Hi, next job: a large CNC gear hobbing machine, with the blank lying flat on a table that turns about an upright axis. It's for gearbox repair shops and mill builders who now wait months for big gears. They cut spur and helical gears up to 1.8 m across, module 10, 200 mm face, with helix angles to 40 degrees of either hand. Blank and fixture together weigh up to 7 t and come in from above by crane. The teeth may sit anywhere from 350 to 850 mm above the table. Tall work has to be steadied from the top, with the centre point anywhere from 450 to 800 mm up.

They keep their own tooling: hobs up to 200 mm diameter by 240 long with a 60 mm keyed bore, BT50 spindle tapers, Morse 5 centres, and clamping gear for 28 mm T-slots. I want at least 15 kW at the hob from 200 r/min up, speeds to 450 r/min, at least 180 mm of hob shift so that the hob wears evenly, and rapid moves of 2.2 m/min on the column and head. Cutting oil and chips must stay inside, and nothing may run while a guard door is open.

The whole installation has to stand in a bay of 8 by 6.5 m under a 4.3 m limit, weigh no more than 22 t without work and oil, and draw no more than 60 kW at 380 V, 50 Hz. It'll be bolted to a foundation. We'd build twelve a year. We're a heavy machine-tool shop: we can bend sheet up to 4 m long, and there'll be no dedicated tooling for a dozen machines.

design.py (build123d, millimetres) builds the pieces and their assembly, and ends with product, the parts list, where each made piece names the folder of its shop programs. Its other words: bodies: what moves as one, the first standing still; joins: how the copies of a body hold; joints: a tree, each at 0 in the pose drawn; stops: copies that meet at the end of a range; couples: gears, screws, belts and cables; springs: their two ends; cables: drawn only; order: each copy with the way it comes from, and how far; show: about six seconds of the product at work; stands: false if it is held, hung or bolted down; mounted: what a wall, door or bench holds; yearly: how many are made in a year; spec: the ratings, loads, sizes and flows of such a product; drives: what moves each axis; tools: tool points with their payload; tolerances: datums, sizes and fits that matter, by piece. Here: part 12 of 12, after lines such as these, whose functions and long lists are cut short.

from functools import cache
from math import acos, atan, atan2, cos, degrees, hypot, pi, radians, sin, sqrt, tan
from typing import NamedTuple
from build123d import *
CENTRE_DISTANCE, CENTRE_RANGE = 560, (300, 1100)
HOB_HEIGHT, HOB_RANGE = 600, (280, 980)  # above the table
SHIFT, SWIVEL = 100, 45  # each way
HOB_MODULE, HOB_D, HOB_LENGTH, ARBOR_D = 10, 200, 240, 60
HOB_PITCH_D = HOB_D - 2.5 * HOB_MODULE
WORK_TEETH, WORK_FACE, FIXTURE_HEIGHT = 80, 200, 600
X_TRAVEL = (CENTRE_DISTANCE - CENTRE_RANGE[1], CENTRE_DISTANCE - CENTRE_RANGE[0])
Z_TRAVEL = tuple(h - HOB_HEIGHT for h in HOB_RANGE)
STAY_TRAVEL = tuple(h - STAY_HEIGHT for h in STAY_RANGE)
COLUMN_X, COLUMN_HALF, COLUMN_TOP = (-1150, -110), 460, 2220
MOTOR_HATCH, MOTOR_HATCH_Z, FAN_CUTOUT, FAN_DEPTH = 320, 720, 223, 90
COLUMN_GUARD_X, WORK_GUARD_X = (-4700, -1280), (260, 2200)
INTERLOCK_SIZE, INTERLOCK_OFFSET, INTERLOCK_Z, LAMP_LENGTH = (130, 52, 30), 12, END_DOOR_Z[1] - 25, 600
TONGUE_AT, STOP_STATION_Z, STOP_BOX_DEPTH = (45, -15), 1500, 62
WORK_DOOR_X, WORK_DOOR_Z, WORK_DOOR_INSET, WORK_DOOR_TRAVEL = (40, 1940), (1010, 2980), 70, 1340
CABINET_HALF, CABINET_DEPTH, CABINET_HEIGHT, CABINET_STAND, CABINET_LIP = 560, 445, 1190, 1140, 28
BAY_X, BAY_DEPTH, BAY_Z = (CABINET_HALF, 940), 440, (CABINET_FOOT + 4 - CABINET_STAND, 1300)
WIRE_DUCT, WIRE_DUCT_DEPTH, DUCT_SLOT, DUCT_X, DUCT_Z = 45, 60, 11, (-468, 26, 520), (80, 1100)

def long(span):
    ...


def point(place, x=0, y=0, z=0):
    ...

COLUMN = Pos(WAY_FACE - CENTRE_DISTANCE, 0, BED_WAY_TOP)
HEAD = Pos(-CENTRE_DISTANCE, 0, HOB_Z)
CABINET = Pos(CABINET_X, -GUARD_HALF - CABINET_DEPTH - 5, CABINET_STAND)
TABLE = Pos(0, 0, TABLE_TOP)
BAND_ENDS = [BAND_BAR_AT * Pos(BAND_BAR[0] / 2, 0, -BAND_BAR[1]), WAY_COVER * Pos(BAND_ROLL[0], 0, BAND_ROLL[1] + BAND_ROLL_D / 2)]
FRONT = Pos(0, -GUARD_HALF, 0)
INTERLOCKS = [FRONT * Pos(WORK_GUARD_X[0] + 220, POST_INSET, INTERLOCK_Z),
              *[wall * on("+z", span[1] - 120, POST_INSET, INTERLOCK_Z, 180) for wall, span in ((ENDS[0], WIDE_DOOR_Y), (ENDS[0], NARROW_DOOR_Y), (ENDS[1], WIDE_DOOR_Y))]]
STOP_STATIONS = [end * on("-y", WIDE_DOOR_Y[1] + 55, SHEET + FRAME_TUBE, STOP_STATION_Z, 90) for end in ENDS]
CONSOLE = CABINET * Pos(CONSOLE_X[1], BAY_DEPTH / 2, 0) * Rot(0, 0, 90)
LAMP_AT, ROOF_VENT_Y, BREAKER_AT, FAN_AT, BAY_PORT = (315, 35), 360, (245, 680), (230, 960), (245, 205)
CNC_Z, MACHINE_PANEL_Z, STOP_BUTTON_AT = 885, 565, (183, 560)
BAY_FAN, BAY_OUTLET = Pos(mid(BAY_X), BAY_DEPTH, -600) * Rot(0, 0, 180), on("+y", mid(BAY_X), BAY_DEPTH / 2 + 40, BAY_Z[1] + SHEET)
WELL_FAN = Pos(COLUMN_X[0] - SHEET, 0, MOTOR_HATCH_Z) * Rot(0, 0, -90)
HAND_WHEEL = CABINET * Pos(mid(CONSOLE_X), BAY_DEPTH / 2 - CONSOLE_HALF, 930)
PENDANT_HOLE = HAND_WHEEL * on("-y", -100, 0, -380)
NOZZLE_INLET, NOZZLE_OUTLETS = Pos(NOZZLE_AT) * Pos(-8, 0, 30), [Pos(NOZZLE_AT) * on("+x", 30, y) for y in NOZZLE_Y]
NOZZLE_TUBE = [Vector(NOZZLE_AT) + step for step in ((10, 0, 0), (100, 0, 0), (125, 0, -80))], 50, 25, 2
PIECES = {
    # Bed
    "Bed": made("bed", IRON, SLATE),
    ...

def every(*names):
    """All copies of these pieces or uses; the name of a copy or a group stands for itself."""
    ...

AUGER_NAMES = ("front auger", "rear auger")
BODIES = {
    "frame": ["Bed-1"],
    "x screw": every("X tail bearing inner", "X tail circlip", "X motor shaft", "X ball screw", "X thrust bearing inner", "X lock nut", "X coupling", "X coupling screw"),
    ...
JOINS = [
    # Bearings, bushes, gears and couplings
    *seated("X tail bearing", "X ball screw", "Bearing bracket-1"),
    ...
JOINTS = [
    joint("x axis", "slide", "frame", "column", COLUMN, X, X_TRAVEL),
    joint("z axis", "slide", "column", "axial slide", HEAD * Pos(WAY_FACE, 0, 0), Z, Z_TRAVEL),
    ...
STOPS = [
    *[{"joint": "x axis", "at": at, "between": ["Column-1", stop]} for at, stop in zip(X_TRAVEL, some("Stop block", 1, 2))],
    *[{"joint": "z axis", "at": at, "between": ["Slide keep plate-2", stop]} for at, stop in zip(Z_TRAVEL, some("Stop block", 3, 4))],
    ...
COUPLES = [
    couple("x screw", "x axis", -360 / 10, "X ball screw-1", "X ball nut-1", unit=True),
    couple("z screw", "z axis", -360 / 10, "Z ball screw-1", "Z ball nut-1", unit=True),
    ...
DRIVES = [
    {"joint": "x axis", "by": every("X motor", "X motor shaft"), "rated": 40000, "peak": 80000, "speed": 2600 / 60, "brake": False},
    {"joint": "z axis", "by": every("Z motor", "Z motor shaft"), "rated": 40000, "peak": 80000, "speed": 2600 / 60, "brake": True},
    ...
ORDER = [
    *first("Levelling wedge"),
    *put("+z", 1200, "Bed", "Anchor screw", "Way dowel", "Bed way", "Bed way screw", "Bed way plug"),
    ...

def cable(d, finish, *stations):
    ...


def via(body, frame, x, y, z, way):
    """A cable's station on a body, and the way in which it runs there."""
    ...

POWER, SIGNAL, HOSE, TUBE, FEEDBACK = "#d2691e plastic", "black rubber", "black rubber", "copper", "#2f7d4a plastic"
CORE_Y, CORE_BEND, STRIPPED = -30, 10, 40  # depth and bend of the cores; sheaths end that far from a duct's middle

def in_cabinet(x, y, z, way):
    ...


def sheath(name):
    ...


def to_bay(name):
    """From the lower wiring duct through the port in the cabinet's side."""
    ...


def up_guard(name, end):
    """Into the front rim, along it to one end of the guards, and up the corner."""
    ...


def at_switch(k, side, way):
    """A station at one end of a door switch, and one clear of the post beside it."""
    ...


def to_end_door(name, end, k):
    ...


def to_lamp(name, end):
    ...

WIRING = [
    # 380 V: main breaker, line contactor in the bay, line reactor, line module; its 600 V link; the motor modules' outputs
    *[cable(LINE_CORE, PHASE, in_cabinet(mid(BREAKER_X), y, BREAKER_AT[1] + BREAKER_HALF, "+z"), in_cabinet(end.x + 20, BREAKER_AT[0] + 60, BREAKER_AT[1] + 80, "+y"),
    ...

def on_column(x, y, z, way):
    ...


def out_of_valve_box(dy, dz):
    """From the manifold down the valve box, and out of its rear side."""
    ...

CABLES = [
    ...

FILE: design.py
    cable(9, SIGNAL, via("frame", HAND_WHEEL, 0, -20, -80, "-z"), via("frame", HAND_WHEEL, 10, -25, -650, "-z"), via("frame", HAND_WHEEL, -110, -25, -650, "+z"),
          *[via("frame", PENDANT_HOLE, 0, 0, z, "-z") for z in (5, -10)], via("frame", CONSOLE, -100, 50, MACHINE_PANEL_Z, "-y")),
    # Stack lamp, fans, lamps in the guards
    cable(7, SIGNAL, sheath("stack lamp"), in_cabinet(LAMP_AT[0], LAMP_AT[1] + 60, DUCT_Z[1] + STRIPPED, "-y"), in_cabinet(*LAMP_AT, CABINET_HEIGHT - 15, "+z")),
    cable(6, SIGNAL, sheath("fan"), in_cabinet(20 - CABINET_HALF, FAN_AT[0], FAN_AT[1] + 70, "-z")),
    cable(6, SIGNAL, *to_bay("bay fan"), *[in_cabinet(BAY_X[0] + 60, 225, z, "-z") for z in (160, -250)],
          via("frame", CABINET * BAY_FAN, 60, FAN_DEPTH / 2, FAN_CUTOUT / 2, "-z")),
    cable(6, SIGNAL, *to_bay("roof fan"), *[in_cabinet(BAY_X[0] + 45, 130, z, "+z") for z in (320, 1050)], via("frame", CABINET * BAY_OUTLET, 0, FAN_DEPTH, 0, "-y")),
    cable(6, SIGNAL, *out_of_valve_box(12, -18), on_column(COLUMN_X[0] - 40, -250, 480, "+y"), via("column", COLUMN * WELL_FAN, 0, -6, -FAN_CUTOUT / 2 - 2, "+y")),
    *[cable(6, SIGNAL, *to_lamp(name, end)) for end, name in enumerate(("work lamp", "service lamp"))],
    # Guard locks; the stop button in each end is looped into its door's chain
    cable(6, SIGNAL, *up_guard("work door", 0), *[via("frame", FRONT, x, 50, INTERLOCK_Z + 100, "-x") for x in (WORK_DOOR_X[1], WORK_GUARD_X[0] + 600)],
          *at_switch(0, 1, "-x")[1:]),
    cable(6, SIGNAL, *to_end_door("end doors", 0, 1)),
    cable(6, SIGNAL, *at_switch(1, 1, "+x")[::-1], *at_switch(2, -1, "+x")),
    cable(6, SIGNAL, *to_end_door("service door", 1, 3)),
    *[cable(6, SIGNAL, *[via("frame", station, x, 0, -STOP_BOX_DEPTH / 2, "+x") for x in (44, INTERLOCK_Z - STOP_STATION_Z - 90)],
            via("frame", lock, -60, -55, TONGUE_AT[1], "+x"), via("frame", lock, 0, INTERLOCK_OFFSET - INTERLOCK_SIZE[1] / 2, TONGUE_AT[1], "+y"))
      for station, lock in zip(STOP_STATIONS, INTERLOCKS[1::2])],
    *WIRING,
]

LEAD_ANGLE = degrees(atan(HOB_MODULE / HOB_PITCH_D))
INFEED = CENTRE_DISTANCE - (HOB_MODULE * WORK_TEETH + HOB_PITCH_D) / 2 - 0.5
# Travel and feed force of X, Z and Y; the hob shifts only between cuts
FEEDS = [(long(X_TRAVEL), 15_000), (long(Z_TRAVEL), 15_000), (2 * SHIFT, 1000)]

product = {
    "name": "Large six-axis CNC gear hobbing machine",
    "yearly": 12,
    "pieces": PIECES,
    "bodies": BODIES,
    "joins": JOINS,
    "joints": JOINTS,
    "stops": STOPS,
    "couples": COUPLES,
    "drives": DRIVES,
    "tools": [{"on": "Table-1", "at": point(TABLE), "payload_kg": 8000}, {"on": "Hob arbor-1", "at": point(HEAD), "payload_kg": 45}],
    # The roller's spring keeps the band taut as it winds in and out
    "springs": [{"copy": "Way band-1", "from": ["frame", point(BAND_ENDS[1])], "to": ["column", point(BAND_ENDS[0])]}],
    "cables": CABLES,
    "order": ORDER,
    # These are aligned and screwed down first; then their dowel holes are reamed through both
    "tolerances": {"together": [["Bed", "Table housing"], ["Bed", "Support column"], ["Bed", "Stop block"], ["Column", "Stop block"],
                                ["Table", "Wheel hub"], ["Wheel hub", "Index wheel"]]},
    # Bolted to the foundation
    "stands": False,
    "mounted": every("Levelling wedge", "Cabinet foot", "Platform leg", "Tank floor", "Chip conveyor", "Hydraulic unit", "Oil cooler"),
    "show": [
        {"move": {"x axis": -300, "z axis": 250, "a axis": 30, "y axis": 80, "workstay": STAY_TRAVEL[1]}, "seconds": 1.2},
        {"move": {"x axis": 0, "z axis": FIXTURE_HEIGHT + WORK_FACE + 100 - HOB_HEIGHT, "a axis": -LEAD_ANGLE, "y axis": 0, "workstay": 0}, "seconds": 1.2},
        {"move": {"x axis": INFEED, "work door": -WORK_DOOR_TRAVEL}, "seconds": 0.8},
        {"move": {"b axis": 3600, "c axis": 3600 / WORK_TEETH, "centre point": 3600 / WORK_TEETH, "z axis": FIXTURE_HEIGHT - 10 - HOB_HEIGHT,
                  **dict.fromkeys(AUGER_NAMES, -540)}, "seconds": 3, "steady": True},
        {"move": {"x axis": 0, "work door": 0}, "seconds": 0.8},
    ],
    "spec": {"grams": 18_000_000, "volts": 380, "watts": 50_000,
             "work": [{"drive": drive["joint"], "by": "motor", "out": drive["joint"], "travel": travel, "newtons": newtons, "rated": drive["rated"]}
                      for drive, (travel, newtons) in zip(DRIVES, FEEDS)],
             "loads": [{"on": "Table-1", "newtons": 80_000}, {"on": "Deck-1", "newtons": 2000}],
             "flows": [{"of": "cutting oil", "bar": 2, "in": point(HEAD * NOZZLE_INLET, z=-5),
                        "out": point(HEAD, *(0.05 * NOZZLE_TUBE[0][1] + 0.95 * NOZZLE_TUBE[0][2])), "bore": 18}],
             "mates": [["Hob spindle-1", "BT50 spindle"], ["Hob arbor-1", "BT50 holder"], ["Table-1", "T-slot 28"], ["Workstay arm-1", "MT5 socket"]]},
}
